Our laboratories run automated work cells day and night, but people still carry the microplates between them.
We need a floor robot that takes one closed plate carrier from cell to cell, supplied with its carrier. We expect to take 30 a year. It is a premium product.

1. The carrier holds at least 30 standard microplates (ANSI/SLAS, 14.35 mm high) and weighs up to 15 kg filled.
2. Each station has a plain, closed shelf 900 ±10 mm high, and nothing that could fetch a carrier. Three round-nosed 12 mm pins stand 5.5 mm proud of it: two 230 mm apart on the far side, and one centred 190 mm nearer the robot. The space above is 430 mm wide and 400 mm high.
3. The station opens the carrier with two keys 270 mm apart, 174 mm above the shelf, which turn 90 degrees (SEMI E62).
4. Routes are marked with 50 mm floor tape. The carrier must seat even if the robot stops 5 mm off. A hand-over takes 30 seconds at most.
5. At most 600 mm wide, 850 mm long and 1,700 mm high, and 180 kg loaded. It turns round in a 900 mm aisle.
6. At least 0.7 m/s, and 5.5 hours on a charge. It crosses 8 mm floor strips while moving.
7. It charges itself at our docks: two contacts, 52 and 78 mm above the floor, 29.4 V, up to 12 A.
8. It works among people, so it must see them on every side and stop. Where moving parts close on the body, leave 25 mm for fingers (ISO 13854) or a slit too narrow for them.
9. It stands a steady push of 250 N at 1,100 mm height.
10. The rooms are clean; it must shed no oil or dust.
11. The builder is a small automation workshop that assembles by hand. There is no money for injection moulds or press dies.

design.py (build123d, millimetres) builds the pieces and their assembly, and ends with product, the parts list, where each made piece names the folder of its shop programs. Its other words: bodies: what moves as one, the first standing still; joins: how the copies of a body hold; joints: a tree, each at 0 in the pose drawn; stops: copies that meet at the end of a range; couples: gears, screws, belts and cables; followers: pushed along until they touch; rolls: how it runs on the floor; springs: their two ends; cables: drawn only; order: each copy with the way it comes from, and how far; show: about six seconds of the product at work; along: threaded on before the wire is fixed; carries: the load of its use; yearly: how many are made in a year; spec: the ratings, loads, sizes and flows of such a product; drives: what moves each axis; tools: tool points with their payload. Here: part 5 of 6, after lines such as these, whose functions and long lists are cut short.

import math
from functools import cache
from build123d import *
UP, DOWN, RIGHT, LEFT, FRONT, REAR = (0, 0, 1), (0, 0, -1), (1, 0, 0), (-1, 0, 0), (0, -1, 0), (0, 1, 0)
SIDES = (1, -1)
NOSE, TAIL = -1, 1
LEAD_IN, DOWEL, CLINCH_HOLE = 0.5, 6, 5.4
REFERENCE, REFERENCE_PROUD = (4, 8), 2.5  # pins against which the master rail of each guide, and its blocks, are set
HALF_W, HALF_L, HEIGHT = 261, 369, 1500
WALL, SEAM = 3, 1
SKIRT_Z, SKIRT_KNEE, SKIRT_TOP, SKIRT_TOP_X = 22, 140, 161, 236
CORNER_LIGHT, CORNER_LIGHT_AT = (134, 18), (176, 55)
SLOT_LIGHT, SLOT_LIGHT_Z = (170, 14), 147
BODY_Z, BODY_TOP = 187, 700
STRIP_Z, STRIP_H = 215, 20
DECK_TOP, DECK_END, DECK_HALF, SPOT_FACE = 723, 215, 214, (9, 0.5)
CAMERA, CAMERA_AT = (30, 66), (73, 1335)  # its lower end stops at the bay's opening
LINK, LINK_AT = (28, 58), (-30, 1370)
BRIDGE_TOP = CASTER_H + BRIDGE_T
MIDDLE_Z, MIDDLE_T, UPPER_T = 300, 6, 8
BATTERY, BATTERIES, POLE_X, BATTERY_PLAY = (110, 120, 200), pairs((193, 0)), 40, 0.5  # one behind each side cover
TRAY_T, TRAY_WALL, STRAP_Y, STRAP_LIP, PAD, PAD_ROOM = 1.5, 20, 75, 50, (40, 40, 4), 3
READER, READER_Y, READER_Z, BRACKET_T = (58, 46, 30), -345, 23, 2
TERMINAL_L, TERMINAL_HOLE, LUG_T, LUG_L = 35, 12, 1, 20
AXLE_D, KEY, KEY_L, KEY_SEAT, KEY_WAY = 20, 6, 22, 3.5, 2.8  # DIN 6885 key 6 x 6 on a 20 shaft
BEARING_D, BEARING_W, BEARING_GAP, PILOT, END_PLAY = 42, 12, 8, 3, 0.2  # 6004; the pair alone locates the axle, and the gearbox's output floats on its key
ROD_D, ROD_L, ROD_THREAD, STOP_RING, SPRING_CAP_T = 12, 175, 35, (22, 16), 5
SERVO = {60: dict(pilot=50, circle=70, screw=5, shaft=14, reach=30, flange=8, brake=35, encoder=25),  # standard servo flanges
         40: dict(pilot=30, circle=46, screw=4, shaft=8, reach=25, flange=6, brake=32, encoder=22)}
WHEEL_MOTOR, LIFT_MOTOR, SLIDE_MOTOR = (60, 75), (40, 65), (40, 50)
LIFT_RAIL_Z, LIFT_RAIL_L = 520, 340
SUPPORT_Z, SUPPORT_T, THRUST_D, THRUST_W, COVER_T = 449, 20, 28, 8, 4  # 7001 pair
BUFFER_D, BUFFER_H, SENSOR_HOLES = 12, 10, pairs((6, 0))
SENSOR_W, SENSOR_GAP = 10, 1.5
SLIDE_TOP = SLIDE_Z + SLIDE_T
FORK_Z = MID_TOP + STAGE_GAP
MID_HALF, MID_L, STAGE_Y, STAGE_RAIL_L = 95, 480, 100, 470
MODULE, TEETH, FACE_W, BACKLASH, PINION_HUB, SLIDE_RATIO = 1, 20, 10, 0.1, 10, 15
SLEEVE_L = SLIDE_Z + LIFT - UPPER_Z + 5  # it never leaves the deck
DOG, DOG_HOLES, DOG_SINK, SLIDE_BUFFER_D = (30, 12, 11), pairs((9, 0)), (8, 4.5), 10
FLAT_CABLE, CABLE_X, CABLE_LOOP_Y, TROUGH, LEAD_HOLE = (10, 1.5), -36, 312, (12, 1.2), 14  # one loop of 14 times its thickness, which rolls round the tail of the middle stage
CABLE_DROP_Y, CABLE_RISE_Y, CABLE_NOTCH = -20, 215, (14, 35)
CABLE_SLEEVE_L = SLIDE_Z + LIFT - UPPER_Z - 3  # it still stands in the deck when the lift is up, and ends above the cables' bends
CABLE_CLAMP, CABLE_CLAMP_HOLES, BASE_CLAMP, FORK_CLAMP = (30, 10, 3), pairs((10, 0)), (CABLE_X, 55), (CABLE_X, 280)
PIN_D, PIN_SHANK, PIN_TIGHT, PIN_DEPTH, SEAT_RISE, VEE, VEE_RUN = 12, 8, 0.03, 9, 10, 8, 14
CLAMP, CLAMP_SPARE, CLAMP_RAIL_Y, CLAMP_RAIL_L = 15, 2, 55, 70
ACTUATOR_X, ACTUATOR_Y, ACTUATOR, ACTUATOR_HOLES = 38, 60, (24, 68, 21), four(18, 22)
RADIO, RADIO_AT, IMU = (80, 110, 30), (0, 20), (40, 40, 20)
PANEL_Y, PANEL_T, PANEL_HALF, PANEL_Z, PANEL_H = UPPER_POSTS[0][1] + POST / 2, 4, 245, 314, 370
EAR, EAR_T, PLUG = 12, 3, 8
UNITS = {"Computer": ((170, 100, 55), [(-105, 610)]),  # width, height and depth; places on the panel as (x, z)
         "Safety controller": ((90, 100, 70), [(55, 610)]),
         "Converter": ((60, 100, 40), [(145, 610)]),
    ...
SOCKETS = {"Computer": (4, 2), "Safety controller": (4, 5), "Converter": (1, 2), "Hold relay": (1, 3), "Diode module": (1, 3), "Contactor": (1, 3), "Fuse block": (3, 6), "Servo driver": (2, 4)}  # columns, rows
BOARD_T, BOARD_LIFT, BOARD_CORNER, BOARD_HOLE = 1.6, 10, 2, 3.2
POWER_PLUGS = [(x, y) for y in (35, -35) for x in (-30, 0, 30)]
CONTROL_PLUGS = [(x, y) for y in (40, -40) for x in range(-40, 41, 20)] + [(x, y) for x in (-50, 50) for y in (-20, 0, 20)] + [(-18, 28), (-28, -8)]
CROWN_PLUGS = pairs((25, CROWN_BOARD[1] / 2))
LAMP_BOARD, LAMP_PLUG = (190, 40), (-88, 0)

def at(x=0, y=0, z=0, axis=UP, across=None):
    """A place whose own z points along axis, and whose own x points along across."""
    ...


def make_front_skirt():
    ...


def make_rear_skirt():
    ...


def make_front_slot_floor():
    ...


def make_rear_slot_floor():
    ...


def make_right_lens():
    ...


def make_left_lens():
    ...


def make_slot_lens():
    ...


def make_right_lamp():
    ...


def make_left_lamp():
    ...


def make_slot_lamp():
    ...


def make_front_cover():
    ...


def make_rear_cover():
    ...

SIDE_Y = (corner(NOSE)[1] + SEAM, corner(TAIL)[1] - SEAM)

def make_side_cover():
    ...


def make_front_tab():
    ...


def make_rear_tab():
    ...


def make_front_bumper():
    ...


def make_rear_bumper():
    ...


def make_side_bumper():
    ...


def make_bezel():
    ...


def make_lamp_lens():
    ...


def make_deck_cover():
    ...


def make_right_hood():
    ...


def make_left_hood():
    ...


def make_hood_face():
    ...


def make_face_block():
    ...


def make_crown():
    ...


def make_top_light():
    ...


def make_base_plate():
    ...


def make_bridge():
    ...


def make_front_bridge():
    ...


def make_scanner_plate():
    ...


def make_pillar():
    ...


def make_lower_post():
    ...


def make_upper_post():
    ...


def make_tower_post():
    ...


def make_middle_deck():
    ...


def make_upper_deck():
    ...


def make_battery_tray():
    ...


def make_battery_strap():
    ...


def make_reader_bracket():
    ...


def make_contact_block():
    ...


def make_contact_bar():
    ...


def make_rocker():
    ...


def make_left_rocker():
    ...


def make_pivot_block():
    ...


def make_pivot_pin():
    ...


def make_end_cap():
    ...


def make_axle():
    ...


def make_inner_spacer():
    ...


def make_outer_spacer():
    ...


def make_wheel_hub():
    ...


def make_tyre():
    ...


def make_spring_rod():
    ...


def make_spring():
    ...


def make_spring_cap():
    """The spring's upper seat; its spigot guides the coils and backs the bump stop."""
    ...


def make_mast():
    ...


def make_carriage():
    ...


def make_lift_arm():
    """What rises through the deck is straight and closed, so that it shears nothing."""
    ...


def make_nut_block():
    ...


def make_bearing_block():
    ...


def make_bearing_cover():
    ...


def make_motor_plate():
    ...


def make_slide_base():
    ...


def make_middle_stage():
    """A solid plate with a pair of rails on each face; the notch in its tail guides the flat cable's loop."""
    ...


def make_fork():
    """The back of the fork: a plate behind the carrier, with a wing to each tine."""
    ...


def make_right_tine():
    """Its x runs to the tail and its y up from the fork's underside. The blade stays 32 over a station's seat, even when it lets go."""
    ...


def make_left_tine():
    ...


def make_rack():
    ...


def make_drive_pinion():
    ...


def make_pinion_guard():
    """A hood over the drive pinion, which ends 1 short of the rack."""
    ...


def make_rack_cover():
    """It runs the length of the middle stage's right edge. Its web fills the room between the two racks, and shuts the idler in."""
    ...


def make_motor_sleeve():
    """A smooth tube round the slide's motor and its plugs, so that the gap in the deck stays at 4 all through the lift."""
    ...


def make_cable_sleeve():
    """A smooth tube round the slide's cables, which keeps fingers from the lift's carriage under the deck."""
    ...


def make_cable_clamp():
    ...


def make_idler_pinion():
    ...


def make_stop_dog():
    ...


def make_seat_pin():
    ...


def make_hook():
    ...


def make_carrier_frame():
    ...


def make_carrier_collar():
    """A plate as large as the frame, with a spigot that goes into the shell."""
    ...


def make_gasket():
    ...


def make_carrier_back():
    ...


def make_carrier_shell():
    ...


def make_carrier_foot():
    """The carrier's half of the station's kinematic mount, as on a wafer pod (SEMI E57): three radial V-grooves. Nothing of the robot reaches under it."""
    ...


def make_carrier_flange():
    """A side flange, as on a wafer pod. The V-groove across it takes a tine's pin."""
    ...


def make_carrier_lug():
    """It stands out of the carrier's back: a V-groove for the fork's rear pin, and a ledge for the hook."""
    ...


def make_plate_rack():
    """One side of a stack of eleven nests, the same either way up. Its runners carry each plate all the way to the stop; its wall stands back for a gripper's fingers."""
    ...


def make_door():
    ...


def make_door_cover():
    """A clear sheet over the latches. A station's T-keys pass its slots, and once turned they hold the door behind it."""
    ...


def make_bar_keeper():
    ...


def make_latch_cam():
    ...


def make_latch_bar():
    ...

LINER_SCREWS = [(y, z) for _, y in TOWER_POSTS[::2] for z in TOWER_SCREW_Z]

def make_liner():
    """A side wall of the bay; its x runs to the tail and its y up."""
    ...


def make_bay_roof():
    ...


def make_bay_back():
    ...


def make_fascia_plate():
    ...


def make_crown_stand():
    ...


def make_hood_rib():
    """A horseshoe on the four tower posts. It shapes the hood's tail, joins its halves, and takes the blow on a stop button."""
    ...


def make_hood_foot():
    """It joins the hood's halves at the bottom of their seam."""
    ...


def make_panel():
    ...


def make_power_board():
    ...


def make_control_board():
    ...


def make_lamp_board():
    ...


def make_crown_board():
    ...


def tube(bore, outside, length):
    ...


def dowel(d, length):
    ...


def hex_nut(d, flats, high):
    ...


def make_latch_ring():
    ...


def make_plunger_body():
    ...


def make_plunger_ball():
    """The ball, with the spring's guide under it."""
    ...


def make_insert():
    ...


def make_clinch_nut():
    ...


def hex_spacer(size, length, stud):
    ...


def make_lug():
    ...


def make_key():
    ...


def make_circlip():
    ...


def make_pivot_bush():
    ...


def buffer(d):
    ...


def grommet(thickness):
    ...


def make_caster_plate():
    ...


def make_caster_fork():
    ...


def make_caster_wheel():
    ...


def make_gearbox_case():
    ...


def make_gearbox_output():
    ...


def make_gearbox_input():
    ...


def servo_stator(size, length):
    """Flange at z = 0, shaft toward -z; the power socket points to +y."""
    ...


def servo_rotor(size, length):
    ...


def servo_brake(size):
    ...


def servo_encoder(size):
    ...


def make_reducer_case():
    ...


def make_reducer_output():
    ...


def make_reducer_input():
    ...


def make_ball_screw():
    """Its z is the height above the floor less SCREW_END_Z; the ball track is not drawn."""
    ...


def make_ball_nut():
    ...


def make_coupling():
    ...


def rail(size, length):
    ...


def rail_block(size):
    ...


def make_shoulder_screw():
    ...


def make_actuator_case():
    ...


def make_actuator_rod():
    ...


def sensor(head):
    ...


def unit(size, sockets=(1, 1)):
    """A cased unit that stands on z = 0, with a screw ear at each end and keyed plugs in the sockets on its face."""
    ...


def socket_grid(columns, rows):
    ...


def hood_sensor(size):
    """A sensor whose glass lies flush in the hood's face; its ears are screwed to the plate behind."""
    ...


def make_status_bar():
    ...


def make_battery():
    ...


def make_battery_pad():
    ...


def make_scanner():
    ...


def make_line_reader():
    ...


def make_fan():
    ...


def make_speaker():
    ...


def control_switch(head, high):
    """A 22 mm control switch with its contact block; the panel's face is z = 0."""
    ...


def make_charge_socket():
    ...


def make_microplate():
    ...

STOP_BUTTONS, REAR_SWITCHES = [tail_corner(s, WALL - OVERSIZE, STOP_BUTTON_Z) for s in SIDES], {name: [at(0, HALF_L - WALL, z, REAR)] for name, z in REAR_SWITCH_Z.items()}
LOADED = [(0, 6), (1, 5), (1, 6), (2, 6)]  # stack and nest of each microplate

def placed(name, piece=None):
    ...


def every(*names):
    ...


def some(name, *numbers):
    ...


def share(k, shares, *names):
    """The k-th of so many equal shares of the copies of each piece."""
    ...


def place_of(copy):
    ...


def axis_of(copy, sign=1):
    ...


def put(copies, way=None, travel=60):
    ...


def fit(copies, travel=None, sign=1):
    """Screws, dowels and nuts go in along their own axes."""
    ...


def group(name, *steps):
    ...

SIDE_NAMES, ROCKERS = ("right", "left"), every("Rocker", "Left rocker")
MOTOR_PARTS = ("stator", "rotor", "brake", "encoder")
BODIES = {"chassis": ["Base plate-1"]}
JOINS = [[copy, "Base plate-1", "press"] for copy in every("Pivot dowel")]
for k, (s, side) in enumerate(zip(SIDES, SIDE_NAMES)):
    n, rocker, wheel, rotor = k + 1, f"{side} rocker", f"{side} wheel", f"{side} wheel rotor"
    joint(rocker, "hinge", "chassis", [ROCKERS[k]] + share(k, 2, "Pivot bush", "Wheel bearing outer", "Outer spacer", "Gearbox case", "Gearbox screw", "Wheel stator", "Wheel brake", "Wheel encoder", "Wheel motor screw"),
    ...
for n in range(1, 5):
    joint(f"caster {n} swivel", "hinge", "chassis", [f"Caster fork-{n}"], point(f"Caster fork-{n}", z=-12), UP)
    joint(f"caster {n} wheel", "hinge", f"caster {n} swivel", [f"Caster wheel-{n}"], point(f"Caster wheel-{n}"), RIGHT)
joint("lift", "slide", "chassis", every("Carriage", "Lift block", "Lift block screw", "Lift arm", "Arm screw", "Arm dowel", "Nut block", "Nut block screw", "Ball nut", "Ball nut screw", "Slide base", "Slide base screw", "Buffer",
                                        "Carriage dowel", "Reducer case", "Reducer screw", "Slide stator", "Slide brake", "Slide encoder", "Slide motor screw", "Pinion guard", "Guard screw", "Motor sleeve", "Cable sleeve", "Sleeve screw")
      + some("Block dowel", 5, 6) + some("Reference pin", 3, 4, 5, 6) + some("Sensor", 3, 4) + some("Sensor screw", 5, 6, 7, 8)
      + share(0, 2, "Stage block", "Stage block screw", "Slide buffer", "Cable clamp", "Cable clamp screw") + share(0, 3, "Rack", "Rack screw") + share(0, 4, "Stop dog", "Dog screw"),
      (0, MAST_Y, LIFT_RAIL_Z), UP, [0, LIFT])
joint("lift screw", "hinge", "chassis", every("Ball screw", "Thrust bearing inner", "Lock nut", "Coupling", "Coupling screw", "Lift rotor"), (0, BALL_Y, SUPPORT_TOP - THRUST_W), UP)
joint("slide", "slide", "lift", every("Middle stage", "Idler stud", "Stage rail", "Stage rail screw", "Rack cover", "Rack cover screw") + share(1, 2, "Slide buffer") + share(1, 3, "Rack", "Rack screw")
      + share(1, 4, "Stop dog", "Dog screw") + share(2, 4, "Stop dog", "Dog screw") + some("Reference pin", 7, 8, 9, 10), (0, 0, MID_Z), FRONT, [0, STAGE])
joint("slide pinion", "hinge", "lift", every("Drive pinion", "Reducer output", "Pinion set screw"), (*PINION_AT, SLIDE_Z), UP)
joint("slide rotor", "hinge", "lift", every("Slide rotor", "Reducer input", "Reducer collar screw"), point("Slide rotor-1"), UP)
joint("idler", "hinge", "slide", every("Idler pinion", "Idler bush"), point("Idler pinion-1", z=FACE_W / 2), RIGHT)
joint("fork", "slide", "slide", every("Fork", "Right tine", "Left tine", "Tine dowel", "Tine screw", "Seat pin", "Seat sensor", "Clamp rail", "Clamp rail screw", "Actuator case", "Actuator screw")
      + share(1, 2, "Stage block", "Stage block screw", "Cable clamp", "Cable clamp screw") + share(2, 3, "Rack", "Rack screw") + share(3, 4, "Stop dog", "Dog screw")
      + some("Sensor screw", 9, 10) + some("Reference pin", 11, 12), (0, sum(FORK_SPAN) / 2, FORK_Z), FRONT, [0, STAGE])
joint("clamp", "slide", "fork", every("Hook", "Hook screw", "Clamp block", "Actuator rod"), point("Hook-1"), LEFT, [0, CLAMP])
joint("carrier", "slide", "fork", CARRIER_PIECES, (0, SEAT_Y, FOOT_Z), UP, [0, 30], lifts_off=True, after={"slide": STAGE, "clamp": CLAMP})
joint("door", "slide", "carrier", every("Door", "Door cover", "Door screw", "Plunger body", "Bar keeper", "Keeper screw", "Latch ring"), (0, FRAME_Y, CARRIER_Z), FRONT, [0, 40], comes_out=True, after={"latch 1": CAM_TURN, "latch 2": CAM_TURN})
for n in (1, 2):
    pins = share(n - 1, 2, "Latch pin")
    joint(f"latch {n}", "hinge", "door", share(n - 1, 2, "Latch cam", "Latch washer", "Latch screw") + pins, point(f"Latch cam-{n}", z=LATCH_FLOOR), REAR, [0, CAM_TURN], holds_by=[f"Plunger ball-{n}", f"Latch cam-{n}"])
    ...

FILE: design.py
JOINS += [[copy, host, how] for names, host, how in [
    (["Mast dowel"], "Mast-1", "press"), (["Carriage dowel"], "Carriage-1", "press"), (["Tine dowel"], "Fork-1", "press"), (["Idler bush"], "Idler pinion-1", "press"), (["Lift rotor", "Ball screw"], "Coupling-1", "clamp"), (["Reducer input"], "Slide rotor-1", "clamp"),
    (["Back nut"], "Bay back-1", "press"), (["Radio nut", "Roof nut"], "Bay roof-1", "press"), (["Deck grommet"], "Upper deck-1", "snap"), (["Panel grommet"], "Panel-1", "snap"),
    (["Carrier frame", "Carrier shell", "Gasket"], "Carrier collar-1", "glue"), (["Carrier back"], "Carrier shell-1", "glue"), (["Plunger body"], "Door-1", "glue"),
    (["Right lens", "Left lens", "Slot lens", "Front slot floor"], "Front skirt-1", "glue"), (["Rear slot floor"], "Rear skirt-1", "glue"),
    (["Right lamp"], "Right lens-1", "glue"), (["Left lamp"], "Left lens-1", "glue"), (["Slot lamp"], "Slot lens-1", "glue"),
    (["Front tab", "Front bumper", "Bezel"], "Front cover-1", "glue"), (["Rear tab", "Rear bumper"], "Rear cover-1", "glue"), (["Lamp lens"], "Bezel-1", "glue"),
    (["Face block"], "Hood face-1", "glue"), (["Status bar"], "Bay back-1", "glue")] for copy in every(*names)]
JOINS += [[f"Arm dowel-{n}", f"Lift arm-{n}", "press"] for n in (1, 2)] + [[f"Side bumper-{n}", f"Side cover-{n}", "glue"] for n in (1, 2)]
JOINS += [[pin, host, "press"] for k, host in enumerate(("Mast-1", "Carriage-1", "Slide base-1", "Middle stage-1", "Middle stage-1", "Fork-1")) for pin in share(k, 6, "Reference pin")]
JOINS += [[pin, host, "press"] for k, host in enumerate(("Bearing block-1", "Motor plate-1", "Nut block-1")) for pin in share(k, 3, "Block dowel")]
JOINS += [[pin, host, "press"] for pin, host in zip(every("Seat pin"), every("Right tine", "Left tine", "Fork"))]
JOINS += [[pad, strap, "glue"] for pad, strap in zip(every("Battery pad"), every("Battery strap"))]
JOINS += [[nut, rack, "press"] for k, rack in enumerate(every("Plate rack")) for nut in share(k, 6, "Rack nut", "Rack top nut")]
JOINS += [[plate, rack, "rests"] for plate, (k, _) in zip(every("Microplate"), LOADED) for rack in share(k, 3, "Plate rack")]


def drive_module(k):
    """Built on the bench, lowered over its spring rod into the pivot block, and pinned."""
    n, out, inward, mine = k + 1, (SIDES[k], 0, 0), (-SIDES[k], 0, 0), lambda *names: share(k, 2, *names)
    bearing = lambda j: [f"Wheel bearing {ring_name}-{2 * k + j}" for ring_name in ("inner", "outer")]
    end = lambda j: fit([f"End cap-{2 * k + j}"], 20) + fit([f"End screw-{2 * k + j}"])
    return [group(f"wheel {n}", put(f"Wheel hub-{n}"), {"put": [f"Tyre-{n}"], "in_place": "poured"}),
            group(f"drive {n}", put(ROCKERS[k]), fit(mine("Pivot bush"), 20), put(bearing(2), inward), put(mine("Outer spacer"), inward), put(mine("Inner spacer"), inward), put(bearing(1), inward),
                  put(f"Axle-{n}", out, 130), put(mine("Circlip"), inward, 80), put(mine("Key"), REAR, 20), put(mine("Gearbox case", "Gearbox output", "Gearbox input"), inward, 90), fit(mine("Gearbox screw")),
                  put(mine(*[f"Wheel {part}" for part in MOTOR_PARTS]), UP), fit(mine("Wheel motor screw")), fit(mine("Gearbox collar screw"), 40)),
            put(f"@drive {n}", UP, 220), put(f"Pivot pin-{n}", inward, 75), *fit(mine("Pivot set screw")), *end(2), put(f"@wheel {n}", out, 90), *end(1),
            put(f"Stop ring-{2 * n}", UP, 120), put(f"Spring-{n}", UP, 140), put(f"Spring cap-{n}", UP, 100), put(f"Preload nut-{2 * n - 1}", UP, 40), put(f"Preload nut-{2 * n}", UP, 40)]


def bridge(k):
    casters = [[f"Caster {part}-{2 * k + j}" for part in ("plate", "fork", "wheel")] for j in (1, 2)]
    return [group(f"bridge {k + 1}", put(every("Bridge", "Front bridge")[k]), put(share(k, 2, "Lower post"), UP), fit(share(k, 2, "Bridge screw")),
                  [put(caster, DOWN) for caster in casters], fit(share(k, 2, "Caster screw")), fit(share(k, 2, "Skirt spacer"), 20)),
            put(f"@bridge {k + 1}", UP, 300)]

def battery(k):
    """Last of all, and whenever it is changed, a pack goes in from the side, over the wall of its tray."""
    sideways = lambda copy: {"put": [copy], "path": [[0, 0, TRAY_WALL + 4], [SIDES[k] * 150, 0, 0]]}
    straps = [group(f"strap {n}", put(f"Battery strap-{n}"), put(f"Battery pad-{n}", DOWN, 20)) for n in (2 * k + 1, 2 * k + 2)]
    return [sideways(f"Battery tray-{k + 1}"), sideways(f"Battery-{k + 1}"), *straps, *[sideways("@" + strap["group"]) for strap in straps], {"put": share(k, 2, "Strap screw"), "path": [[0, 0, TRAY_WALL + 10], [SIDES[k] * 150, 0, 0]]}]


def scanner(k):
    """It goes onto the finished chassis with its plate, and comes off the same way."""
    from_end = lambda copies, rise: {"put": copies, "path": [[0, 0, rise], [0, (TAIL, NOSE)[k] * 200, 0]]}
    return [group(f"scanner {k + 1}", put(f"Scanner-{k + 1}"), put(f"Scanner plate-{k + 1}", DOWN), fit(share(k, 2, "Scanner screw"))),
            from_end([f"@scanner {k + 1}"], 60), from_end(share(k, 2, "Scanner plate screw"), 110)]


def dogs(k):
    """The stop dogs on the slide base (0), under and on the middle stage (1, 2), or under the fork (3)."""
    return fit(share(k, 4, "Stop dog"), 20) + fit(share(k, 4, "Dog screw")) + fit(share(k // 2, 2, "Slide buffer") * (k % 2 == 0), 12)


def stage_guide(k):
    """The rails and blocks under (0) or on (1) the middle stage."""
    blocks = share(k, 2, "Stage block")
    return [*fit(share(k, 2, "Stage rail"), 20), *fit(share(k, 2, "Stage rail screw")), put(blocks[2:], FRONT, STAGE_RAIL_L), put(blocks[:2], FRONT, STAGE_RAIL_L)]


def hood_half(k):
    shell, button, nut = f"{SIDE_NAMES[k].title()} hood-1", f"Stop button-{k + 1}", f"Switch nut-{k + 1}"
    return [group(f"hood {k + 1}", put(shell), fit([button], 50), fit([nut], 40, -1)), put(f"@hood {k + 1}", (SIDES[k], 0, 0), 280)]


ORDER = group(
    "robot", put("Base plate-1"), fit(every("Pivot dowel"), 20), put(every("Pivot block", "Spring rod"), UP), fit(every("Pivot screw", "Rod screw")), put(some("Stop ring", 1, 3), UP, 190),
    drive_module(0), drive_module(1),
    group("reader", put("Line reader-1"), put("Reader bracket-1", UP), fit(some("Reader screw", 1, 2))), put("@reader", UP), fit(some("Reader screw", 3, 4)),
    group("contacts", put("Contact block-1"), put(every("Contact bar"), REAR), fit(every("Contact washer"), 10), fit(every("Contact screw")),
          fit(every("Terminal"), 40), fit(every("Lug"), 10), fit(every("Terminal washer"), 10), fit(every("Terminal screw"))),
    put("@contacts", UP), fit(every("Contact block washer"), 10), fit(every("Contact block screw")),
    put(every("Pillar"), UP), bridge(0), bridge(1), fit(every("Pillar washer"), 10), fit(every("Pillar screw")),

    group("ball screw", put(every("Ball screw", "Ball nut")), put("Nut block-1", UP, 140), fit(every("Ball nut screw")), fit(every("Buffer"), 20)),
    group("support", put("Bearing block-1"), [put([f"Thrust bearing inner-{n}", f"Thrust bearing outer-{n}"], UP) for n in (2, 1)], put("Bearing cover-1", UP), fit(every("Bearing cover screw")),
          put("@ball screw", UP), put("Lock nut-1", DOWN), put("Coupling-1", DOWN)),
    group("lift motor", put("Motor plate-1"), put(every(*[f"Lift {part}" for part in MOTOR_PARTS]), DOWN), fit(every("Lift motor screw"))),
    group("carriage", put("Carriage-1"), fit(some("Reference pin", 3, 4), 10)),
    group("lift", put("Mast-1"), fit(some("Mast dowel", 1, 2), 20, -1), fit(some("Mast dowel", 3, 4), 20), fit(some("Reference pin", 1, 2), 10),
          put(every("Lift rail") + some("Sensor", 1, 2), FRONT), fit(every("Lift rail screw") + some("Sensor screw", 1, 2, 3, 4)),
          put(some("Lift block", 1, 2), DOWN, 90), put(some("Lift block", 3, 4), UP, 170), put("@support", REAR), fit(some("Block dowel", 1, 2), 24), fit(every("Bearing block screw")),
          put("@lift motor", DOWN), fit(some("Block dowel", 3, 4), 24), fit(every("Motor plate screw", "Coupling screw")),
          put("@carriage", FRONT), fit(some("Block dowel", 5, 6), 24), fit(every("Lift block screw", "Nut block screw")),  # the second rail is tightened last, after the carriage has been run along it
          put("Lift arm-1", RIGHT), put("Lift arm-2", LEFT), fit(every("Carriage dowel"), 24), fit(every("Arm screw")), fit(every("Arm dowel"), 20)),
    group("middle deck", put("Middle deck-1"), put(every("Upper post", "Fan", "Inertial sensor"), UP), put("@lift", UP), fit(every("Post screw", "Fan screw", "Inertial sensor screw"))),
    put("@middle deck", UP), fit(every("Middle deck screw")), scanner(0), scanner(1),
    group("panel", put("Panel-1"), put(every(*UNITS, "Panel grommet"), REAR), fit(every("Unit screw")), fit(every("Board spacer"), 20), put(every("Power board", "Control board"), REAR), fit(every("Board screw"))),
    put("@panel", REAR), fit(every("Panel screw")),
    group("upper deck", put("Upper deck-1"), put(every("Tower post", "Deck grommet"), UP), fit(every("Tower screw")), fit(every("Deck spacer"), 20), put("Hood foot-1", UP), fit(every("Hood foot screw"))),
    put("@upper deck", UP), fit(every("Upper deck screw", "Mast top screw")), put("Deck cover-1", UP, 480), fit(every("Deck cover screw")),

    group("hook", put("Hook-1"), put(every("Actuator case", "Actuator rod"), LEFT)),
    [group(f"{side} tine", put(f"{side.title()} tine-1"), fit([f"Seat pin-{k + 1}"], 20)) for k, side in enumerate(SIDE_NAMES)],
    group("fork", put("Fork-1"), fit(["Seat pin-3"] + some("Reference pin", 11, 12) + every("Tine dowel"), 20), put("@right tine", RIGHT), put("@left tine", LEFT), fit(every("Tine screw")), dogs(3),
          put(["Rack-3", "Cable clamp-2"], DOWN), put("Seat sensor-1", UP), fit(share(2, 3, "Rack screw") + share(1, 2, "Cable clamp screw") + some("Sensor screw", 9, 10))),
    group("idler", put("Idler pinion-1"), put("Idler bush-1", RIGHT)),
    group("middle stage", put("Middle stage-1"), fit(some("Reference pin", 7, 8, 9, 10), 20), put("Rack-2", DOWN), fit(share(1, 3, "Rack screw")), dogs(1), dogs(2), stage_guide(0), stage_guide(1),
          put("@idler", RIGHT), put("Idler stud-1", RIGHT), put("Rack cover-1", RIGHT), fit(every("Rack cover screw"))),
    group("reducer", put(every("Reducer case", "Reducer output", "Reducer input")), put("Drive pinion-1", UP), fit(every("Pinion set screw"))),
    group("slide", put("Slide base-1"), put("@reducer", DOWN), fit(every("Reducer screw")), fit(some("Reference pin", 5, 6), 20), dogs(0),
          put(["Rack-1", "Cable clamp-1"] + some("Sensor", 3, 4), UP), fit(share(0, 3, "Rack screw") + share(0, 2, "Cable clamp screw") + some("Sensor screw", 5, 6, 7, 8)),
          put("Cable sleeve-1", DOWN, CABLE_SLEEVE_L), fit(some("Sleeve screw", 3, 4)),
          put("@middle stage", UP), fit(share(0, 2, "Stage block screw")), put("Pinion guard-1", LEFT), fit(every("Guard screw")),
          put(every(*[f"Slide {part}" for part in MOTOR_PARTS]), DOWN), fit(every("Slide motor screw")), fit(every("Reducer collar screw"), 30), put("Motor sleeve-1", DOWN, SLEEVE_L), fit(some("Sleeve screw", 1, 2)),
          put("@fork", UP), fit(share(1, 2, "Stage block screw")), put("Clamp rail-1", UP), fit(every("Clamp rail screw")), put("Clamp block-1", LEFT, 80), put("@hook", UP), fit(every("Hook screw", "Actuator screw"))),
    put("@slide", UP, 580), fit(every("Slide base screw")),

    group("bay back", put("Bay back-1"), fit(every("Back nut"), 10), fit(every("Status bar"), 20)),
    group("fascia", put("Fascia plate-1"), fit(every("Depth camera", "Optical link"), 20, -1), fit(every("Camera screw"))),
    group("bay", put("Bay roof-1"), fit(every("Radio nut", "Roof nut"), 10), put(every("Liner"), DOWN), fit(every("Liner screw")[2 * len(LINER_SCREWS):]), put("@bay back", REAR), fit(every("Back screw")),
          put(every("Radio", "Crown stand"), UP), put("@fascia", UP), fit(every("Roof screw", "Radio screw"))),
    put("@bay", UP, 480), fit(every("Liner screw")[:2 * len(LINER_SCREWS)]), put("Hood rib-1", REAR, 300), fit(every("Rib screw")),
    group("face", put("Hood face-1"), fit(every("Face block"), 30, -1)), put("@face", axis_of("Depth camera-1"), 200), fit(every("Face block screw"), 70), fit(every("Face screw")),
    hood_half(0), hood_half(1), fit(every("Hood screw", "Tail screw")),
    put("Crown-1", UP), fit(every("Crown screw")), put(every("Crown board"), UP), fit(every("Crown board screw")), put("Top light-1", UP), fit(every("Top light screw")),

    group("front skirt", put("Front skirt-1"), put(every("Right lens", "Left lens", "Slot lens"), REAR), put(every("Right lamp", "Left lamp", "Slot lamp"), REAR)),
    put("@front skirt", FRONT, 400), put("Rear skirt-1", REAR, 400), put("Front slot floor-1", FRONT, 200), put("Rear slot floor-1", REAR, 200),
    [{"put": share(k, 2, "Skirt screw"), "path": [[0, 0, 14], [0, end * 200, 0]]} for k, end in enumerate((TAIL, NOSE))],
    group("bezel", put("Bezel-1"), put("Lamp lens-1", FRONT), put(every("Lamp board", "Speaker"), REAR), fit(every("Lamp screw", "Speaker screw"))),
    group("front cover", put("Front cover-1"), put(every("Front tab"), REAR), put("Front bumper-1", FRONT, 180), put("@bezel", FRONT, 90)), put("@front cover", FRONT, 240),
    group("rear cover", put("Rear cover-1"), put(every("Rear tab"), FRONT), put("Rear bumper-1", REAR, 200), put(every(*REAR_SWITCHES), REAR), put(every("Switch nut")[2:], FRONT)), put("@rear cover", REAR, 240),
    battery(0), battery(1), put("Side cover-1", RIGHT), put("Side cover-2", LEFT), fit(every("Cover screw")), put("Side bumper-1", RIGHT), put("Side bumper-2", LEFT),

    [group(f"rack {k + 1}", put(rack), fit(share(k, 6, "Rack nut", "Rack top nut"), 12)) for k, rack in enumerate(every("Plate rack"))],
    group("latch 1", put("Latch cam-1"), put(some("Latch pin", 1, 2), REAR)), group("latch 2", put("Latch cam-2"), put(some("Latch pin", 3, 4), REAR)),
    group("door", put("Door-1"), [put([f"Plunger {part}-{n}" for part in ("body", "ball")], FRONT) for n in (1, 2)], put(every("Latch bar", "Latch ring"), FRONT),
          put("@latch 1", FRONT), put("@latch 2", FRONT), put(every("Latch washer"), REAR), put(every("Bar keeper"), FRONT), fit(every("Latch screw", "Keeper screw")),
          put("Door cover-1", FRONT), fit(every("Door screw")), put("Carrier frame-1", FRONT)),  # the frame is bonded to the collar first, and the door goes in with its bars drawn back
    group("carrier", put("Carrier shell-1"), put(every("Carrier flange"), UP), fit(every("Flange screw")), put("Carrier collar-1", FRONT), put("Gasket-1", FRONT), [put(f"@rack {n}", REAR, 300) for n in range(1, 7)],
          put("Carrier back-1", REAR), put("Carrier lug-1", REAR), put("Carrier foot-1", DOWN), fit(every("Foot screw", "Carrier lug screw", "Plate rack screw", "Rack top screw")), put(every("Microplate"), FRONT, 160), put("@door", FRONT)),
    {"put": ["@carrier"], "path": [[0, 0, 20], [0, -420, 0]], "aside": {copy: [-CLAMP, 0, 0] for copy in BODIES["clamp"]}},
)["steps"]


# ---- Cables
def port(copy, x=0, y=0, z=0, way=UP):
    """Where a lead leaves a piece, and which way, in the piece's own coordinates."""
    place = place_of(copy) * at(x, y, z, way)
    return next((body for body, copies in BODIES.items() if copy in copies), "chassis"), place.position, Plane(place).z_dir


def socket(copy, k):
    name = copy.rpartition("-")[0]
    if name in UNITS:
        return port(copy, *socket_grid(*SOCKETS[name])[k], UNITS[name][0][2] + PLUG)
    return port(copy, *{"Power board": POWER_PLUGS, "Control board": CONTROL_PLUGS}[name][k], BOARD_T)


def motor_ports(axis, n, size, length):
    return (port(f"{axis} stator-{n}", 0, size / 2 + 7, length - 12, REAR), port(f"{axis} encoder-{n}", 0, size / 2 + 4, SERVO[size]["encoder"] / 2, REAR),
            port(f"{axis} brake-{n}", 0, size / 2 - 2, SERVO[size]["brake"] / 2, REAR))


def encoder_port(n, side):
    """A wheel's encoder has a second channel, for the safety controller."""
    return port(f"Wheel encoder-{n}", 3 * side, WHEEL_MOTOR[0] / 2 + 4, SERVO[60]["encoder"] / 2, REAR)


def release_port(n):
    return port(f"Wheel brake-{n}", 0, WHEEL_MOTOR[0] / 2 - 2, SERVO[60]["brake"] - 8, REAR)


def switch_port(copy, x=0):
    return port(copy, x, z=-34, way=DOWN)


def lead(d, colour, start, end, route=""):
    """A cable whose route names its legs: y280 runs to y = 280, Y to the end's y, +12 straight out of the socket; after @lift it is tied to that body, and after r20 it bends to that radius."""
    body, radius = start[0], BEND * d
    corners = [(*start[:2], radius)]
    for word in route.split():
        p = list(corners[-1][1])
        if word[0] == "@":
            body = word[1:]
        elif word[0] == "r":
            radius = float(word[1:] or BEND * d)
        elif word[0] == "+":
            corners.append((body, start[1] + start[2] * float(word), radius))
        else:
            k = "xyz".index(word[0].lower())
            p[k] = float(word[1:]) if word[1:] else tuple(end[1])[k]
            corners.append((body, Vector(*p), radius))
    corners.append((*end[:2], radius))
    through = [start]
    for (_, a, _), (body, b, radius), (_, c, _) in zip(corners, corners[1:], corners[2:]):
        u, v = (b - a).normalized(), (c - b).normalized()
        reach = radius * math.tan(math.radians(u.get_angle(v)) / 2)
        through += [(body, b - u * reach, u), (body, b + v * reach, v)] if reach > 0.01 else [(body, b, u)]
    through.append((*end[:2], -end[2]))
    return {"d": d, "finish": colour + " rubber", "through": [[body, [round(v, 2) for v in p], [round(v, 4) for v in way]] for body, p, way in through]}


BEND = 3.2  # bend radius, in diameters
FUSES, SAFETY, COMPUTER, POWER, CONTROL = "Fuse block-1", "Safety controller-1", "Computer-1", "Power board-1", "Control board-1"
RIGHT_DRIVER, LEFT_DRIVER, LIFT_DRIVER, SLIDE_DRIVER = every("Servo driver")
RIGHT_MOTOR, LEFT_MOTOR, LIFT_PORTS = motor_ports("Wheel", 1, *WHEEL_MOTOR), motor_ports("Wheel", 2, *WHEEL_MOTOR), motor_ports("Lift", 1, *LIFT_MOTOR)
SLIDE_PORTS, RELAY, DIODES = motor_ports("Slide", 1, *SLIDE_MOTOR), "Hold relay-1", "Diode module-1"
POLE = BATTERY[2] + 12
LOWER_RUN, UPPER_RUN = SLIDE_TOP - TROUGH[1] + FLAT_CABLE[1] / 2, FORK_Z + TROUGH[1] - FLAT_CABLE[1] / 2
LOOP_R = (UPPER_RUN - LOWER_RUN) / 2

# Supply rails
#   Pack, 21 to 29.4 V: two packs in parallel, which also take the braking current. Each has its 40 A fuse inside, and touch-proof plugs; leads of 6 mm2.
#   Charge, 12 A, 4 mm2, fused 15 A: the tail contacts are dead until the control board senses the dock's voltage on them and closes the relay in the fuse block.
#     It opens the relay when the packs report, on the CAN bus, that they are full or warm, and before the robot drives off.
#     A hand charger plugs into the socket on the rear cover, which reaches the packs through a 15 A fuse of its own. It also feeds the brake release of a flat robot.
#   Drive, 21 to 29.4 V, fused 60 A: through both contactors in series on single cores of 10 mm2. Then 2 x 2.5 mm2 at 20 A to each wheel driver,
#     2 x 1.5 mm2 at 15 A to the lift's and 2 x 1 mm2 at 7.5 A to the slide's. Each driver charges its own capacitors softly.
#   Logic, 24 V, 6 A, 2 x 1 mm2: from the pack rail through a 10 A fuse, the key switch, the hold relay, a diode and the converter; the power board fuses its branches.
#     The key's start position bridges the relay, and the control board then holds it in. At a tenth of their charge the board lets it drop, and the packs feed nothing more.
#     The tail contacts reach the converter too, through a 10 A fuse, the key's second pole and the other diode, so that the dock wakes a flat robot and works its charge relay.
#     The safety controller's branch also feeds the drivers' logic, so that they and the encoders stay awake in a stop.
#   Brake release, fused 3 A: from the pack rail, ahead of key and contactors, through the brake button and a diode to each wheel brake.
#     While the button is held the robot can be pushed.
#   5 V, 0.5 A: made on the control board for its own logic; USB from the computer feeds the depth camera and the inertial sensor.
# Loads and signals
#   Right and left wheel, lift and slide: one servo driver each, with a motor, an encoder and a brake lead; peak 22, 22, 11 and 4 A for seconds.
#   Clamp actuator, its potentiometer and the seat sensor: H-bridge, analogue input and input of the control board, by one high-flex flat cable, clamped to slide base and fork.
#     The bridge is fed through a contact of the safety controller. Lift and wheels move only when the hook reads open or shut, as they need it.
#   Lift and slide end sensors, optical link, lamps, status bar and hold relay: control board. It passes the CAN bus from the computer on to the drivers and the packs.
#   Stop buttons, scanners, safety edges, reset button and the second channel of each wheel encoder: safety controller. The scanners are what protects people. Their fields go by the
#     measured speed: 0.8 m/s at most ahead, 0.3 astern, and the short docking field only under 0.02 with the wheels held to 120 N. The edges are no more than a last contact
#     switch for that creep, which ends in 1.2 mm. Lift, slide and clamp have torque only while the robot stands and the hand-over fields round it are clear.
#     On a trip the drivers stop the robot at 1.2 m/s2 (0.8 astern); then safe torque off cuts all four, their brakes fall in, and the clamp's feed opens.
#     A stop button or an edge also drops both contactors, until the reset button is pressed. If the brakes alone must stop it, the tyres slip before the castors lift.
#   Line reader, depth camera, inertial sensor, radio and speaker: computer. Fans: power board.
# The leads of the packs, the charging contacts and the contactors are single cores; each other is a sheathed cable with its return. Ties and the plugs at the covers are not drawn
CABLES = [
    lead(6, "red", port("Battery-1", POLE_X, 0, POLE), socket(FUSES, 12), "z540 x190 y175 z365 y270 x150 z405 X Z"),
    lead(6, "black", port("Battery-1", -POLE_X, 0, POLE), socket(FUSES, 13), "z550 x215 y135 z375 x175 y195 z415 y280 z500 x135 Z X"),
    lead(6, "red", port("Battery-2", POLE_X, 0, POLE), socket(FUSES, 15), "z540 y170 x10 z375 y260 X Z"),
    lead(6, "black", port("Battery-2", -POLE_X, 0, POLE), socket(FUSES, 16), "z550 x-155 y170 x145 z385 X y260 Z"),
    lead(5, "red", port("Lug-2", LUG_L, 0, 3.5, RIGHT), socket(FUSES, 9), "x55 y185 z195 y280 X Z"),
    lead(5, "black", port("Lug-1", LUG_L, 0, 3.5, RIGHT), socket(FUSES, 10), "x50 y180 z205 y280 X Z"),
    lead(7, "red", socket(FUSES, 2), socket("Contactor-1", 0), "y275 x120 z460 X Z"),
    lead(7, "red", socket("Contactor-1", 2), socket("Contactor-2", 2), "y272 X"),
    lead(7, "red", socket("Contactor-2", 0), socket(FUSES, 5), "y272 X"),
    lead(9, "red", socket(RIGHT_DRIVER, 0), socket(FUSES, 17), "y310 x80 z490 X Z"),
    lead(9, "red", socket(LEFT_DRIVER, 0), socket(FUSES, 14), "y330 z335 y270 x105 Z X"),
    lead(7, "red", socket(LIFT_DRIVER, 0), socket(FUSES, 11), "y287 Z X"),
    lead(6, "red", socket(SLIDE_DRIVER, 0), socket(FUSES, 8), "y297 Z X"),
    lead(6, "black", switch_port("Key switch-1"), socket(FUSES, 0), "y280 X Z"),
    lead(5, "red", switch_port("Key switch-1", 7), socket(RELAY, 0), "y305 z675 x100 y265 X Z"),
    lead(4, "red", switch_port("Key switch-1", -7), socket(DIODES, 0), "y315 z680 x90 y255 X Z"),
    lead(3, "red", socket(RELAY, 1), socket(DIODES, 1), "y245 X"),
    lead(6, "red", socket(DIODES, 2), socket("Converter-1", 1), "y255 z550 X Z"),
    lead(3, "grey", socket(RELAY, 2), socket(CONTROL, 17), "y275 z555 X Z"),
    lead(7, "red", switch_port("Charge socket-1"), socket(FUSES, 1), "y290 x120 z575 X Z"),
    lead(6, "red", socket("Converter-1", 0), socket(POWER, 0), "y260 x0 Z X"),
    lead(5, "red", socket(COMPUTER, 6), socket(POWER, 2), "y265 Z X"),
    lead(4, "red", socket(SAFETY, 19), socket(POWER, 1), "y280 x-10 y245 X Z"),
    lead(4, "red", socket(CONTROL, 13), socket(POWER, 3), "y210 z425 X Z"),
    lead(3, "black", port("Fan-1", 0, 40, 20, REAR), socket(POWER, 4), "y0 z370 x-130 y170 x-185 y215 Z X"),
    lead(3, "black", port("Fan-2", 0, 40, 20, REAR), socket(POWER, 5), "y20 x-130 y175 X z375 y210 Z"),
    lead(4, "grey", socket(FUSES, 4), socket(CONTROL, 3), "y270 z560 x-10 y220 Z X"),
    lead(4, "black", switch_port("Brake button-1"), socket(FUSES, 3), "y270 x175 Z X"),

    lead(8, "orange", RIGHT_MOTOR[0], socket(RIGHT_DRIVER, 4), "y85 @chassis x195 y290 Z X"),
    lead(4, "green", encoder_port(1, 1), socket(RIGHT_DRIVER, 5), "y70 @chassis x165 z295 y280 X Z"),
    lead(4, "yellow", encoder_port(1, -1), socket(SAFETY, 16), "y85 @chassis x40 z295 y205 z530 X y280 Z"),
    lead(3, "black", RIGHT_MOTOR[2], socket(RIGHT_DRIVER, 3), "y70 @chassis x170 z295 y285 X Z"),
    lead(3, "black", release_port(1), socket(FUSES, 6), "y80 @chassis z290 x230 y250 Z X"),
    lead(8, "orange", LEFT_MOTOR[0], socket(LEFT_DRIVER, 4), "y85 @chassis x-55 y295 Z X"),
    lead(4, "green", encoder_port(2, 1), socket(LEFT_DRIVER, 5), "y70 @chassis x-55 z295 X y280 Z"),
    lead(4, "yellow", encoder_port(2, -1), socket(SAFETY, 17), "y85 @chassis x35 z295 y210 z525 X y280 Z"),
    lead(3, "black", LEFT_MOTOR[2], socket(LEFT_DRIVER, 3), "y70 @chassis x-165 z290 X y285 Z"),
    lead(3, "black", release_port(2), socket(FUSES, 7), "y80 @chassis x120 z285 x220 y255 Z X"),
    lead(6, "orange", LIFT_PORTS[0], socket(LIFT_DRIVER, 4), "y135 z405 y175 Z y290 X"),
    lead(4, "green", LIFT_PORTS[1], socket(LIFT_DRIVER, 5), "y195 z325 X y280 Z"),
    lead(3, "black", LIFT_PORTS[2], socket(LIFT_DRIVER, 3), "y175 z360 y285 X Z"),
    lead(5, "orange", SLIDE_PORTS[0], socket(SLIDE_DRIVER, 4), "y127 z545 z430 @chassis x-205 z545 x-145 y165 Z x-180 y310 X"),
    lead(4, "green", SLIDE_PORTS[1], socket(SLIDE_DRIVER, 5), "y118 z545 z440 @chassis x-195 z540 y175 Z y285 z395 X Z"),
    lead(3, "black", SLIDE_PORTS[2], socket(SLIDE_DRIVER, 3), "y120 x-86.5 z545 z425 @chassis x-205 z555 y170 z375 x-175 y275 z355 x-110 Z X"),
    lead(3, "purple", socket(COMPUTER, 4), socket(CONTROL, 4), "y260 x-40 Z X"),
    lead(3, "purple", socket(CONTROL, 9), socket(LEFT_DRIVER, 1), "y275 X Z"),
    lead(3, "purple", socket(LEFT_DRIVER, 2), socket(SLIDE_DRIVER, 1), "y290 X Z"),
    lead(3, "purple", socket(SLIDE_DRIVER, 2), socket(LIFT_DRIVER, 1), "y275 x40 Z X"),
    lead(3, "purple", socket(LIFT_DRIVER, 2), socket(RIGHT_DRIVER, 1), "y290 X Z"),
    lead(3, "purple", socket(RIGHT_DRIVER, 2), port("Battery-1", 6, 0, POLE), "y275 x175 y200 z365 y95 X z530 Y"),
    lead(3, "purple", port("Battery-1", -6, 0, POLE), port("Battery-2", 6, 0, POLE), "z535 y110 X Y"),

    lead(4, "yellow", switch_port("Stop button-1"), socket(SAFETY, 0), "+15 y250 Z y280 X"),
    lead(4, "yellow", switch_port("Stop button-2"), socket(SAFETY, 3), "+15 y250 z685 X y280 Z"),
    lead(4, "yellow", switch_port("Reset button-1"), socket(SAFETY, 7), "y315 x-30 Z X"),
    lead(5, "yellow", port("Scanner-1", 0, -52, 24, FRONT), socket(SAFETY, 11), "+12 x-90 y170 z295 x-10 y203.7 Z y280 X"),
    lead(5, "yellow", port("Scanner-2", 0, -52, 24, FRONT), socket(SAFETY, 4), "+12 X y-140 z290 y320 Z"),
    lead(3, "yellow", port("Front bumper-1", 0, WALL - HALF_L, STRIP_Z, REAR), socket(SAFETY, 5), "y-305 z295 y55 x25 y205 z515 y290 X Z"),
    lead(3, "yellow", port("Rear bumper-1", 0, HALF_L - WALL, STRIP_Z, FRONT), socket(SAFETY, 6), "y355 z470 X Z"),
    lead(3, "yellow", port("Side bumper-1", (SIDE_Y[1] - SIDE_Y[0]) / 2 - 50, way=DOWN), socket(SAFETY, 8), "x245 y210 z550 x105 Z y275 X"),
    lead(3, "yellow", port("Side bumper-2", (SIDE_Y[1] - SIDE_Y[0]) / 2 - 50, 0, WALL), socket(SAFETY, 10), "x-245 y210 z550 x5 z580 y275 X Z"),
    lead(3, "yellow", socket("Contactor-1", 1), socket(SAFETY, 13), "y260 x40 y280 Z X"),
    lead(3, "yellow", socket("Contactor-2", 1), socket(SAFETY, 12), "y265 X y285 Z"),
    lead(5, "yellow", socket(RIGHT_DRIVER, 6), socket(SAFETY, 18), "y285 z390 X Z"),
    lead(5, "yellow", socket(RIGHT_DRIVER, 7), socket(LIFT_DRIVER, 6), "y280 X"),
    lead(5, "yellow", socket(LIFT_DRIVER, 7), socket(SLIDE_DRIVER, 6), "y280 X"),
    lead(5, "yellow", socket(SLIDE_DRIVER, 7), socket(LEFT_DRIVER, 6), "y280 X"),
    lead(3, "yellow", socket(CONTROL, 16), socket(SAFETY, 15), "y280 X Z"),
    lead(4, "blue", socket(SAFETY, 2), socket(COMPUTER, 0), "y290 X Z"),

    lead(4, "blue", port("Radio-1", z=RADIO[2] + PLUG), socket(COMPUTER, 1), "z1340 y185 z1020 x-155 y245 Z y275 X"),
    lead(4, "grey", port("Depth camera-1", z=-20, way=DOWN), socket(COMPUTER, 2), "+20 z1295 y120 X y185 z1025 x-165 y240 z665 X y270 Z"),
    lead(4, "blue", port("Line reader-1", 0, READER[1] / 2, 20, REAR), socket(COMPUTER, 3), "y-215 z115 x-75 y195 X z305 y270 Z"),
    lead(3, "grey", port("Inertial sensor-1", z=IMU[2] + PLUG), socket(COMPUTER, 5), "z365 y5 x-130 y170 x-190 y205 z555 X y260 Z"),
    lead(3, "black", port("Speaker-1", z=20), socket(COMPUTER, 7), "y-225 z295 y215 x-10 Z y265 X"),

    lead(3, "grey", port("Optical link-1", z=-20, way=DOWN), socket(CONTROL, 0), "+15 x155 y190 z1010 y240 z555 X Z"),
    lead(4, "white", port("Status bar-1", way=DOWN), socket(CONTROL, 1), "Y x155 z1015 y245 z685 X Z"),
    lead(4, "white", port("Crown board-1", *CROWN_PLUGS[1], BOARD_T, REAR), socket(CONTROL, 2), "y40 x1 z1410 z1345 y190 z1020 x-160 y245 z500 y210 X Z"),
    lead(4, "white", port("Crown board-1", *CROWN_PLUGS[0], BOARD_T, REAR), port("Crown board-2", *CROWN_PLUGS[1], BOARD_T, REAR)),
    lead(4, "white", port("Lamp board-1", *LAMP_PLUG, way=DOWN), socket(CONTROL, 5), "y-225 z290 y165 x-10 y210 z420 X Z"),
    lead(3, "white", port("Right lamp-1", 120, -340, CORNER_LIGHT_AT[1], REAR), socket(CONTROL, 6), "y-318 x100 y-215 z95 x80 y-130 z290 y220 x30 Z X"),
    lead(3, "white", port("Slot lamp-1", 65, -341, SLOT_LIGHT_Z, REAR), socket(CONTROL, 7), "y-185 z290 y210 X Z"),
    lead(3, "white", port("Left lamp-1", -120, -340, CORNER_LIGHT_AT[1], REAR), socket(CONTROL, 8), "y-318 x-100 y-215 z95 x-80 y-45 z285 y210 X Z"),
    lead(3, "grey", port("Sensor-1", -13, 0, 2, LEFT), socket(CONTROL, 10), "z490 y15 y5 z370 x105 y175 x10 y210 X Z"),
    lead(3, "grey", port("Sensor-2", -13, 0, 2, LEFT), socket(CONTROL, 11), "z615 y6 z685 x105 y175 z405 x5 z385 y215 Z X"),
    lead(3, "grey", port("Sensor-3", -13, 0, 2, LEFT), socket(CONTROL, 12), "y-15 z545 y-50 z420 @chassis y-130 z510 x105 y-20 z365 y175 x-5 y215 Z X"),
    lead(3, "grey", port("Sensor-4", 13, 0, 2, RIGHT), socket(CONTROL, 14), "y-25 z555 y-60 z430 @chassis y-120 z520 x-175 y175 z380 y210 Z X"),
    lead(3, "grey", port("Seat sensor-1", 13, 0, 2, RIGHT), port("Actuator case-1", ACTUATOR[0] / 2, -10, 8, RIGHT), "y180 X"),
    lead(FLAT_CABLE[1], "white", port("Actuator case-1", ACTUATOR[0] / 2, 5, 8, RIGHT), socket(CONTROL, 15),
         f"y195 x{CABLE_X} y{CABLE_RISE_Y} z{UPPER_RUN} y{FORK_CLAMP[1] + 5} @slide r{LOOP_R - 0.1} y{CABLE_LOOP_Y + LOOP_R} z{LOWER_RUN} r @lift y{BASE_CLAMP[1] + 5} y{CABLE_DROP_Y} "
         "z550 y-60 z430 @chassis y-120 z510 z515 x-170 y175 z380 y205 Z X"),
]


if __name__ == "__main__":
    assembly = Compound(children=[
        *placed("Base plate", make_base_plate()),  # Base plate
        *placed("Bridge", make_bridge()),  # Bridge
        *placed("Front bridge", make_front_bridge()),  # Front bridge
        *placed("Pillar", make_pillar()),  # Pillar
        *placed("Pillar washer", tube(8.4, 16, 1.6)),  # Pillar washer
        *placed("Lower post", make_lower_post()),  # Lower post
        *placed("Middle deck", make_middle_deck()),  # Middle deck
        *placed("Upper deck", make_upper_deck()),  # Upper deck
        *placed("Upper post", make_upper_post()),  # Upper post
        *placed("Tower post", make_tower_post()),  # Tower post
        *placed("Caster plate", make_caster_plate()),  # Caster plate
        *placed("Caster fork", make_caster_fork()),  # Caster fork
        *placed("Caster wheel", make_caster_wheel()),  # Caster wheel
        *placed("Battery tray", make_battery_tray()),  # Battery tray
        *placed("Battery", make_battery()),  # Battery
        *placed("Battery strap", make_battery_strap()),  # Battery strap
        *placed("Battery pad", make_battery_pad()),  # Battery pad
        *placed("Reader bracket", make_reader_bracket()),  # Reader bracket
        *placed("Line reader", make_line_reader()),  # Line reader
        *placed("Contact block", make_contact_block()),  # Contact block
        *placed("Contact bar", make_contact_bar()),  # Contact bar
        *placed("Contact washer", tube(5.3, 10, 1)),  # Contact washer
        *placed("Contact block washer", tube(6.4, 12, 1.6)),  # Contact block washer
        *placed("Terminal", hex_spacer(5, TERMINAL_L, 6)),  # Terminal
        *placed("Lug", make_lug()),  # Lug
        *placed("Terminal washer", tube(5.3, 11, 1.2)),  # Terminal washer
        *placed("Scanner", make_scanner()),  # Scanner
        *placed("Scanner plate", make_scanner_plate()),  # Scanner plate
        *placed("Skirt spacer", hex_spacer(4, SKIRT_TOP - WALL - BRIDGE_TOP, 6)),  # Skirt spacer
        *placed("Deck spacer", hex_spacer(4, DECK_TOP - WALL - BODY_TOP, 6)),  # Deck spacer
        *placed("Fan", make_fan()),  # Fan
        *placed("Inertial sensor", unit(IMU)),  # Inertial sensor
        *placed("Deck grommet", grommet(UPPER_T)),  # Deck grommet
        *placed("Pivot block", make_pivot_block()),  # Pivot block
        *placed("Pivot dowel", dowel(DOWEL, 16)),  # Pivot dowel
        *placed("Pivot pin", make_pivot_pin()),  # Pivot pin
        *placed("Pivot bush", make_pivot_bush()),  # Pivot bush
        *placed("Rocker", make_rocker()),  # Rocker
        *placed("Left rocker", make_left_rocker()),  # Left rocker
        *placed("Axle", make_axle()),  # Axle
        *placed("Key", make_key()),  # Key
        *placed("Wheel hub", make_wheel_hub()),  # Wheel hub
        *placed("Tyre", make_tyre()),  # Tyre
        *placed("Wheel bearing inner", tube(AXLE_D, 27, BEARING_W)),  # Wheel bearing inner
        *placed("Wheel bearing outer", tube(27.6, BEARING_D, BEARING_W)),  # Wheel bearing outer
        *placed("Inner spacer", make_inner_spacer()),  # Inner spacer
        *placed("Outer spacer", make_outer_spacer()),  # Outer spacer
        *placed("Circlip", make_circlip()),  # Circlip
        *placed("End cap", make_end_cap()),  # End cap
        *placed("Gearbox case", make_gearbox_case()),  # Gearbox case
        *placed("Gearbox output", make_gearbox_output()),  # Gearbox output
        *placed("Gearbox input", make_gearbox_input()),  # Gearbox input
        *placed("Wheel stator", servo_stator(*WHEEL_MOTOR)),  # Wheel stator
        *placed("Wheel rotor", servo_rotor(*WHEEL_MOTOR)),  # Wheel rotor
        *placed("Wheel brake", servo_brake(60)),  # Wheel brake
        *placed("Wheel encoder", servo_encoder(60)),  # Wheel encoder
        *placed("Spring rod", make_spring_rod()),  # Spring rod
        *placed("Spring", make_spring()),  # Spring
        *placed("Spring cap", make_spring_cap()),  # Spring cap
        *placed("Stop ring", tube(ROD_D - 0.4, *STOP_RING)),  # Stop ring
        *placed("Preload nut", hex_nut(ROD_D, 18, 6)),  # Preload nut
        *placed("Mast", make_mast()),  # Mast
        *placed("Mast dowel", dowel(DOWEL, 16)),  # Mast dowel
        *placed("Lift rail", rail(15, LIFT_RAIL_L)),  # Lift rail
        *placed("Lift block", rail_block(15)),  # Lift block
        *placed("Carriage", make_carriage()),  # Carriage
        *placed("Lift arm", make_lift_arm()),  # Lift arm
        *placed("Arm dowel", dowel(DOWEL, 16)),  # Arm dowel

        *placed("Carriage dowel", dowel(DOWEL, 16)),  # Carriage dowel
        *placed("Block dowel", dowel(DOWEL, 16)),  # Block dowel
        *placed("Reference pin", dowel(*REFERENCE)),  # Reference pin
        *placed("Nut block", make_nut_block()),  # Nut block
        *placed("Ball nut", make_ball_nut()),  # Ball nut
        *placed("Ball screw", make_ball_screw()),  # Ball screw
        *placed("Bearing block", make_bearing_block()),  # Bearing block
        *placed("Bearing cover", make_bearing_cover()),  # Bearing cover
        *placed("Motor plate", make_motor_plate()),  # Motor plate
        *placed("Thrust bearing inner", tube(12, 17, THRUST_W)),  # Thrust bearing inner
        *placed("Thrust bearing outer", tube(17.1, THRUST_D, THRUST_W)),  # Thrust bearing outer
        *placed("Lock nut", tube(12, 17, 12)),  # Lock nut
        *placed("Coupling", make_coupling()),  # Coupling
        *placed("Lift stator", servo_stator(*LIFT_MOTOR)),  # Lift stator
        *placed("Lift rotor", servo_rotor(*LIFT_MOTOR)),  # Lift rotor
        *placed("Lift brake", servo_brake(40)),  # Lift brake
        *placed("Lift encoder", servo_encoder(40)),  # Lift encoder
        *placed("Buffer", buffer(BUFFER_D)),  # Buffer
        *placed("Sensor", sensor(7)),  # Sensor
        *placed("Seat sensor", sensor(SEAT_RISE - SENSOR_GAP)),  # Seat sensor
        *placed("Slide base", make_slide_base()),  # Slide base
        *placed("Middle stage", make_middle_stage()),  # Middle stage
        *placed("Fork", make_fork()),  # Fork
        *placed("Right tine", make_right_tine()),  # Right tine
        *placed("Left tine", make_left_tine()),  # Left tine
        *placed("Tine dowel", dowel(DOWEL, 16)),  # Tine dowel
        *placed("Stage rail", rail(12, STAGE_RAIL_L)),  # Stage rail
        *placed("Stage block", rail_block(12)),  # Stage block
        *placed("Rack", make_rack()),  # Rack
        *placed("Drive pinion", make_drive_pinion()),  # Drive pinion
        *placed("Pinion guard", make_pinion_guard()),  # Pinion guard
        *placed("Rack cover", make_rack_cover()),  # Rack cover
        *placed("Motor sleeve", make_motor_sleeve()),  # Motor sleeve
        *placed("Cable sleeve", make_cable_sleeve()),  # Cable sleeve
        *placed("Cable clamp", make_cable_clamp()),  # Cable clamp
        *placed("Idler pinion", make_idler_pinion()),  # Idler pinion
        *placed("Idler bush", tube(8.02, 10.03, FACE_W + 1.8)),  # Idler bush
        *placed("Idler stud", make_shoulder_screw()),  # Idler stud
        *placed("Reducer case", make_reducer_case()),  # Reducer case
        *placed("Reducer output", make_reducer_output()),  # Reducer output
        *placed("Reducer input", make_reducer_input()),  # Reducer input
        *placed("Slide stator", servo_stator(*SLIDE_MOTOR)),  # Slide stator
        *placed("Slide rotor", servo_rotor(*SLIDE_MOTOR)),  # Slide rotor
        *placed("Slide brake", servo_brake(40)),  # Slide brake
        *placed("Slide encoder", servo_encoder(40)),  # Slide encoder
        *placed("Stop dog", make_stop_dog()),  # Stop dog
        *placed("Slide buffer", buffer(SLIDE_BUFFER_D)),  # Slide buffer
        *placed("Seat pin", make_seat_pin()),  # Seat pin
        *placed("Clamp rail", rail(12, CLAMP_RAIL_L)),  # Clamp rail
        *placed("Clamp block", rail_block(12)),  # Clamp block
        *placed("Hook", make_hook()),  # Hook
        *placed("Actuator case", make_actuator_case()),  # Actuator case
        *placed("Actuator rod", make_actuator_rod()),  # Actuator rod
        *placed("Carrier frame", make_carrier_frame()),  # Carrier frame
        *placed("Carrier collar", make_carrier_collar()),  # Carrier collar
        *placed("Gasket", make_gasket()),  # Gasket
        *placed("Carrier back", make_carrier_back()),  # Carrier back
        *placed("Carrier shell", make_carrier_shell()),  # Carrier shell
        *placed("Carrier foot", make_carrier_foot()),  # Carrier foot
        *placed("Carrier flange", make_carrier_flange()),  # Carrier flange
        *placed("Carrier lug", make_carrier_lug()),  # Carrier lug
        *placed("Plate rack", make_plate_rack()),  # Plate rack
        *placed("Rack nut", make_insert()),  # Rack nut
        *placed("Rack top nut", make_insert()),  # Rack top nut
        *placed("Microplate", make_microplate()),  # Microplate
        *placed("Door", make_door()),  # Door
        *placed("Door cover", make_door_cover()),  # Door cover
        *placed("Plunger body", make_plunger_body()),  # Plunger body
        *placed("Plunger ball", make_plunger_ball()),  # Plunger ball
        *placed("Bar keeper", make_bar_keeper()),  # Bar keeper
        *placed("Latch cam", make_latch_cam()),  # Latch cam
        *placed("Latch ring", make_latch_ring()),  # Latch ring
        *placed("Latch washer", tube(3.2, 12, 1)),  # Latch washer
        *placed("Latch pin", dowel(4, 8)),  # Latch pin
        *placed("Latch bar", make_latch_bar()),  # Latch bar
        *placed("Panel", make_panel()),  # Panel
        *placed("Panel grommet", grommet(PANEL_T)),  # Panel grommet
        *placed("Board spacer", hex_spacer(3, BOARD_LIFT, 6)),  # Board spacer
        *placed("Computer", unit(UNITS["Computer"][0], SOCKETS["Computer"])),  # Computer
        *placed("Safety controller", unit(UNITS["Safety controller"][0], SOCKETS["Safety controller"])),  # Safety controller
        *placed("Converter", unit(UNITS["Converter"][0], SOCKETS["Converter"])),  # Converter
        *placed("Hold relay", unit(UNITS["Hold relay"][0], SOCKETS["Hold relay"])),  # Hold relay
        *placed("Diode module", unit(UNITS["Diode module"][0], SOCKETS["Diode module"])),  # Diode module
        *placed("Contactor", unit(UNITS["Contactor"][0], SOCKETS["Contactor"])),  # Contactor
        *placed("Fuse block", unit(UNITS["Fuse block"][0], SOCKETS["Fuse block"])),  # Fuse block
        *placed("Servo driver", unit(UNITS["Servo driver"][0], SOCKETS["Servo driver"])),  # Servo driver
        *placed("Power board", make_power_board()),  # Power board
        *placed("Control board", make_control_board()),  # Control board
        *placed("Liner", make_liner()),  # Liner
        *placed("Bay roof", make_bay_roof()),  # Bay roof
        *placed("Roof nut", make_clinch_nut()),  # Roof nut
        *placed("Bay back", make_bay_back()),  # Bay back
        *placed("Back nut", make_clinch_nut()),  # Back nut
        *placed("Fascia plate", make_fascia_plate()),  # Fascia plate
        *placed("Crown stand", make_crown_stand()),  # Crown stand
        *placed("Radio", unit(RADIO)),  # Radio
        *placed("Radio nut", make_clinch_nut()),  # Radio nut
        *placed("Depth camera", hood_sensor(CAMERA)),  # Depth camera
        *placed("Optical link", hood_sensor(LINK)),  # Optical link
        *placed("Status bar", make_status_bar()),  # Status bar
        *placed("Hood face", make_hood_face()),  # Hood face
        *placed("Face block", make_face_block()),  # Face block
        *placed("Right hood", make_right_hood()),  # Right hood
        *placed("Left hood", make_left_hood()),  # Left hood
        *placed("Hood rib", make_hood_rib()),  # Hood rib
        *placed("Hood foot", make_hood_foot()),  # Hood foot
        *placed("Stop button", control_switch(40, 28)),  # Stop button
        *placed("Key switch", control_switch(18, 3)),  # Key switch
        *placed("Reset button", control_switch(18, 3)),  # Reset button
        *placed("Brake button", control_switch(18, 3)),  # Brake button
        *placed("Charge socket", make_charge_socket()),  # Charge socket
        *placed("Switch nut", hex_nut(22, 26, 5)),  # Switch nut
        *placed("Crown", make_crown()),  # Crown
        *placed("Crown board", make_crown_board()),  # Crown board
        *placed("Top light", make_top_light()),  # Top light
        *placed("Front slot floor", make_front_slot_floor()),  # Front slot floor
        *placed("Rear slot floor", make_rear_slot_floor()),  # Rear slot floor
        *placed("Deck cover", make_deck_cover()),  # Deck cover
        *placed("Front skirt", make_front_skirt()),  # Front skirt
        *placed("Rear skirt", make_rear_skirt()),  # Rear skirt
        *placed("Front cover", make_front_cover()),  # Front cover
        *placed("Rear cover", make_rear_cover()),  # Rear cover
        *placed("Right lens", make_right_lens()),  # Right lens
        *placed("Left lens", make_left_lens()),  # Left lens
        *placed("Slot lens", make_slot_lens()),  # Slot lens
        *placed("Right lamp", make_right_lamp()),  # Right lamp
        *placed("Left lamp", make_left_lamp()),  # Left lamp
        *placed("Slot lamp", make_slot_lamp()),  # Slot lamp
        *placed("Side cover", make_side_cover()),  # Side cover
        *placed("Side bumper", make_side_bumper()),  # Side bumper
        *placed("Front tab", make_front_tab()),  # Front tab
        *placed("Rear tab", make_rear_tab()),  # Rear tab
        *placed("Front bumper", make_front_bumper()),  # Front bumper
        *placed("Rear bumper", make_rear_bumper()),  # Rear bumper
        *placed("Bezel", make_bezel()),  # Bezel
        *placed("Lamp lens", make_lamp_lens()),  # Lamp lens
        *placed("Lamp board", make_lamp_board()),  # Lamp board
        *placed("Speaker", make_speaker()),  # Speaker
        *placed("Pillar screw"),  # Pillar screw
        *placed("Caster screw"),  # Caster screw
        *placed("Bridge screw"),  # Bridge screw
        *placed("Middle deck screw"),  # Middle deck screw
        *placed("Post screw"),  # Post screw
        *placed("Upper deck screw"),  # Upper deck screw
        *placed("Mast top screw"),  # Mast top screw
        *placed("Tower screw"),  # Tower screw
        *placed("Scanner screw"),  # Scanner screw
        *placed("Scanner plate screw"),  # Scanner plate screw
        *placed("Strap screw"),  # Strap screw
        *placed("Reader screw"),  # Reader screw
        *placed("Contact screw"),  # Contact screw
        *placed("Terminal screw"),  # Terminal screw
        *placed("Contact block screw"),  # Contact block screw
        *placed("Fan screw"),  # Fan screw
        *placed("Inertial sensor screw"),  # Inertial sensor screw
        *placed("Pivot screw"),  # Pivot screw
        *placed("Pivot set screw"),  # Pivot set screw
        *placed("Rod screw"),  # Rod screw
        *placed("End screw"),  # End screw
        *placed("Gearbox screw"),  # Gearbox screw
        *placed("Wheel motor screw"),  # Wheel motor screw
        *placed("Gearbox collar screw"),  # Gearbox collar screw
        *placed("Coupling screw"),  # Coupling screw
        *placed("Reducer collar screw"),  # Reducer collar screw
        *placed("Lift rail screw"),  # Lift rail screw
        *placed("Lift block screw"),  # Lift block screw
        *placed("Arm screw"),  # Arm screw
        *placed("Nut block screw"),  # Nut block screw
        *placed("Bearing block screw"),  # Bearing block screw
        *placed("Motor plate screw"),  # Motor plate screw
        *placed("Ball nut screw"),  # Ball nut screw
        *placed("Bearing cover screw"),  # Bearing cover screw
        *placed("Lift motor screw"),  # Lift motor screw
        *placed("Sensor screw"),  # Sensor screw
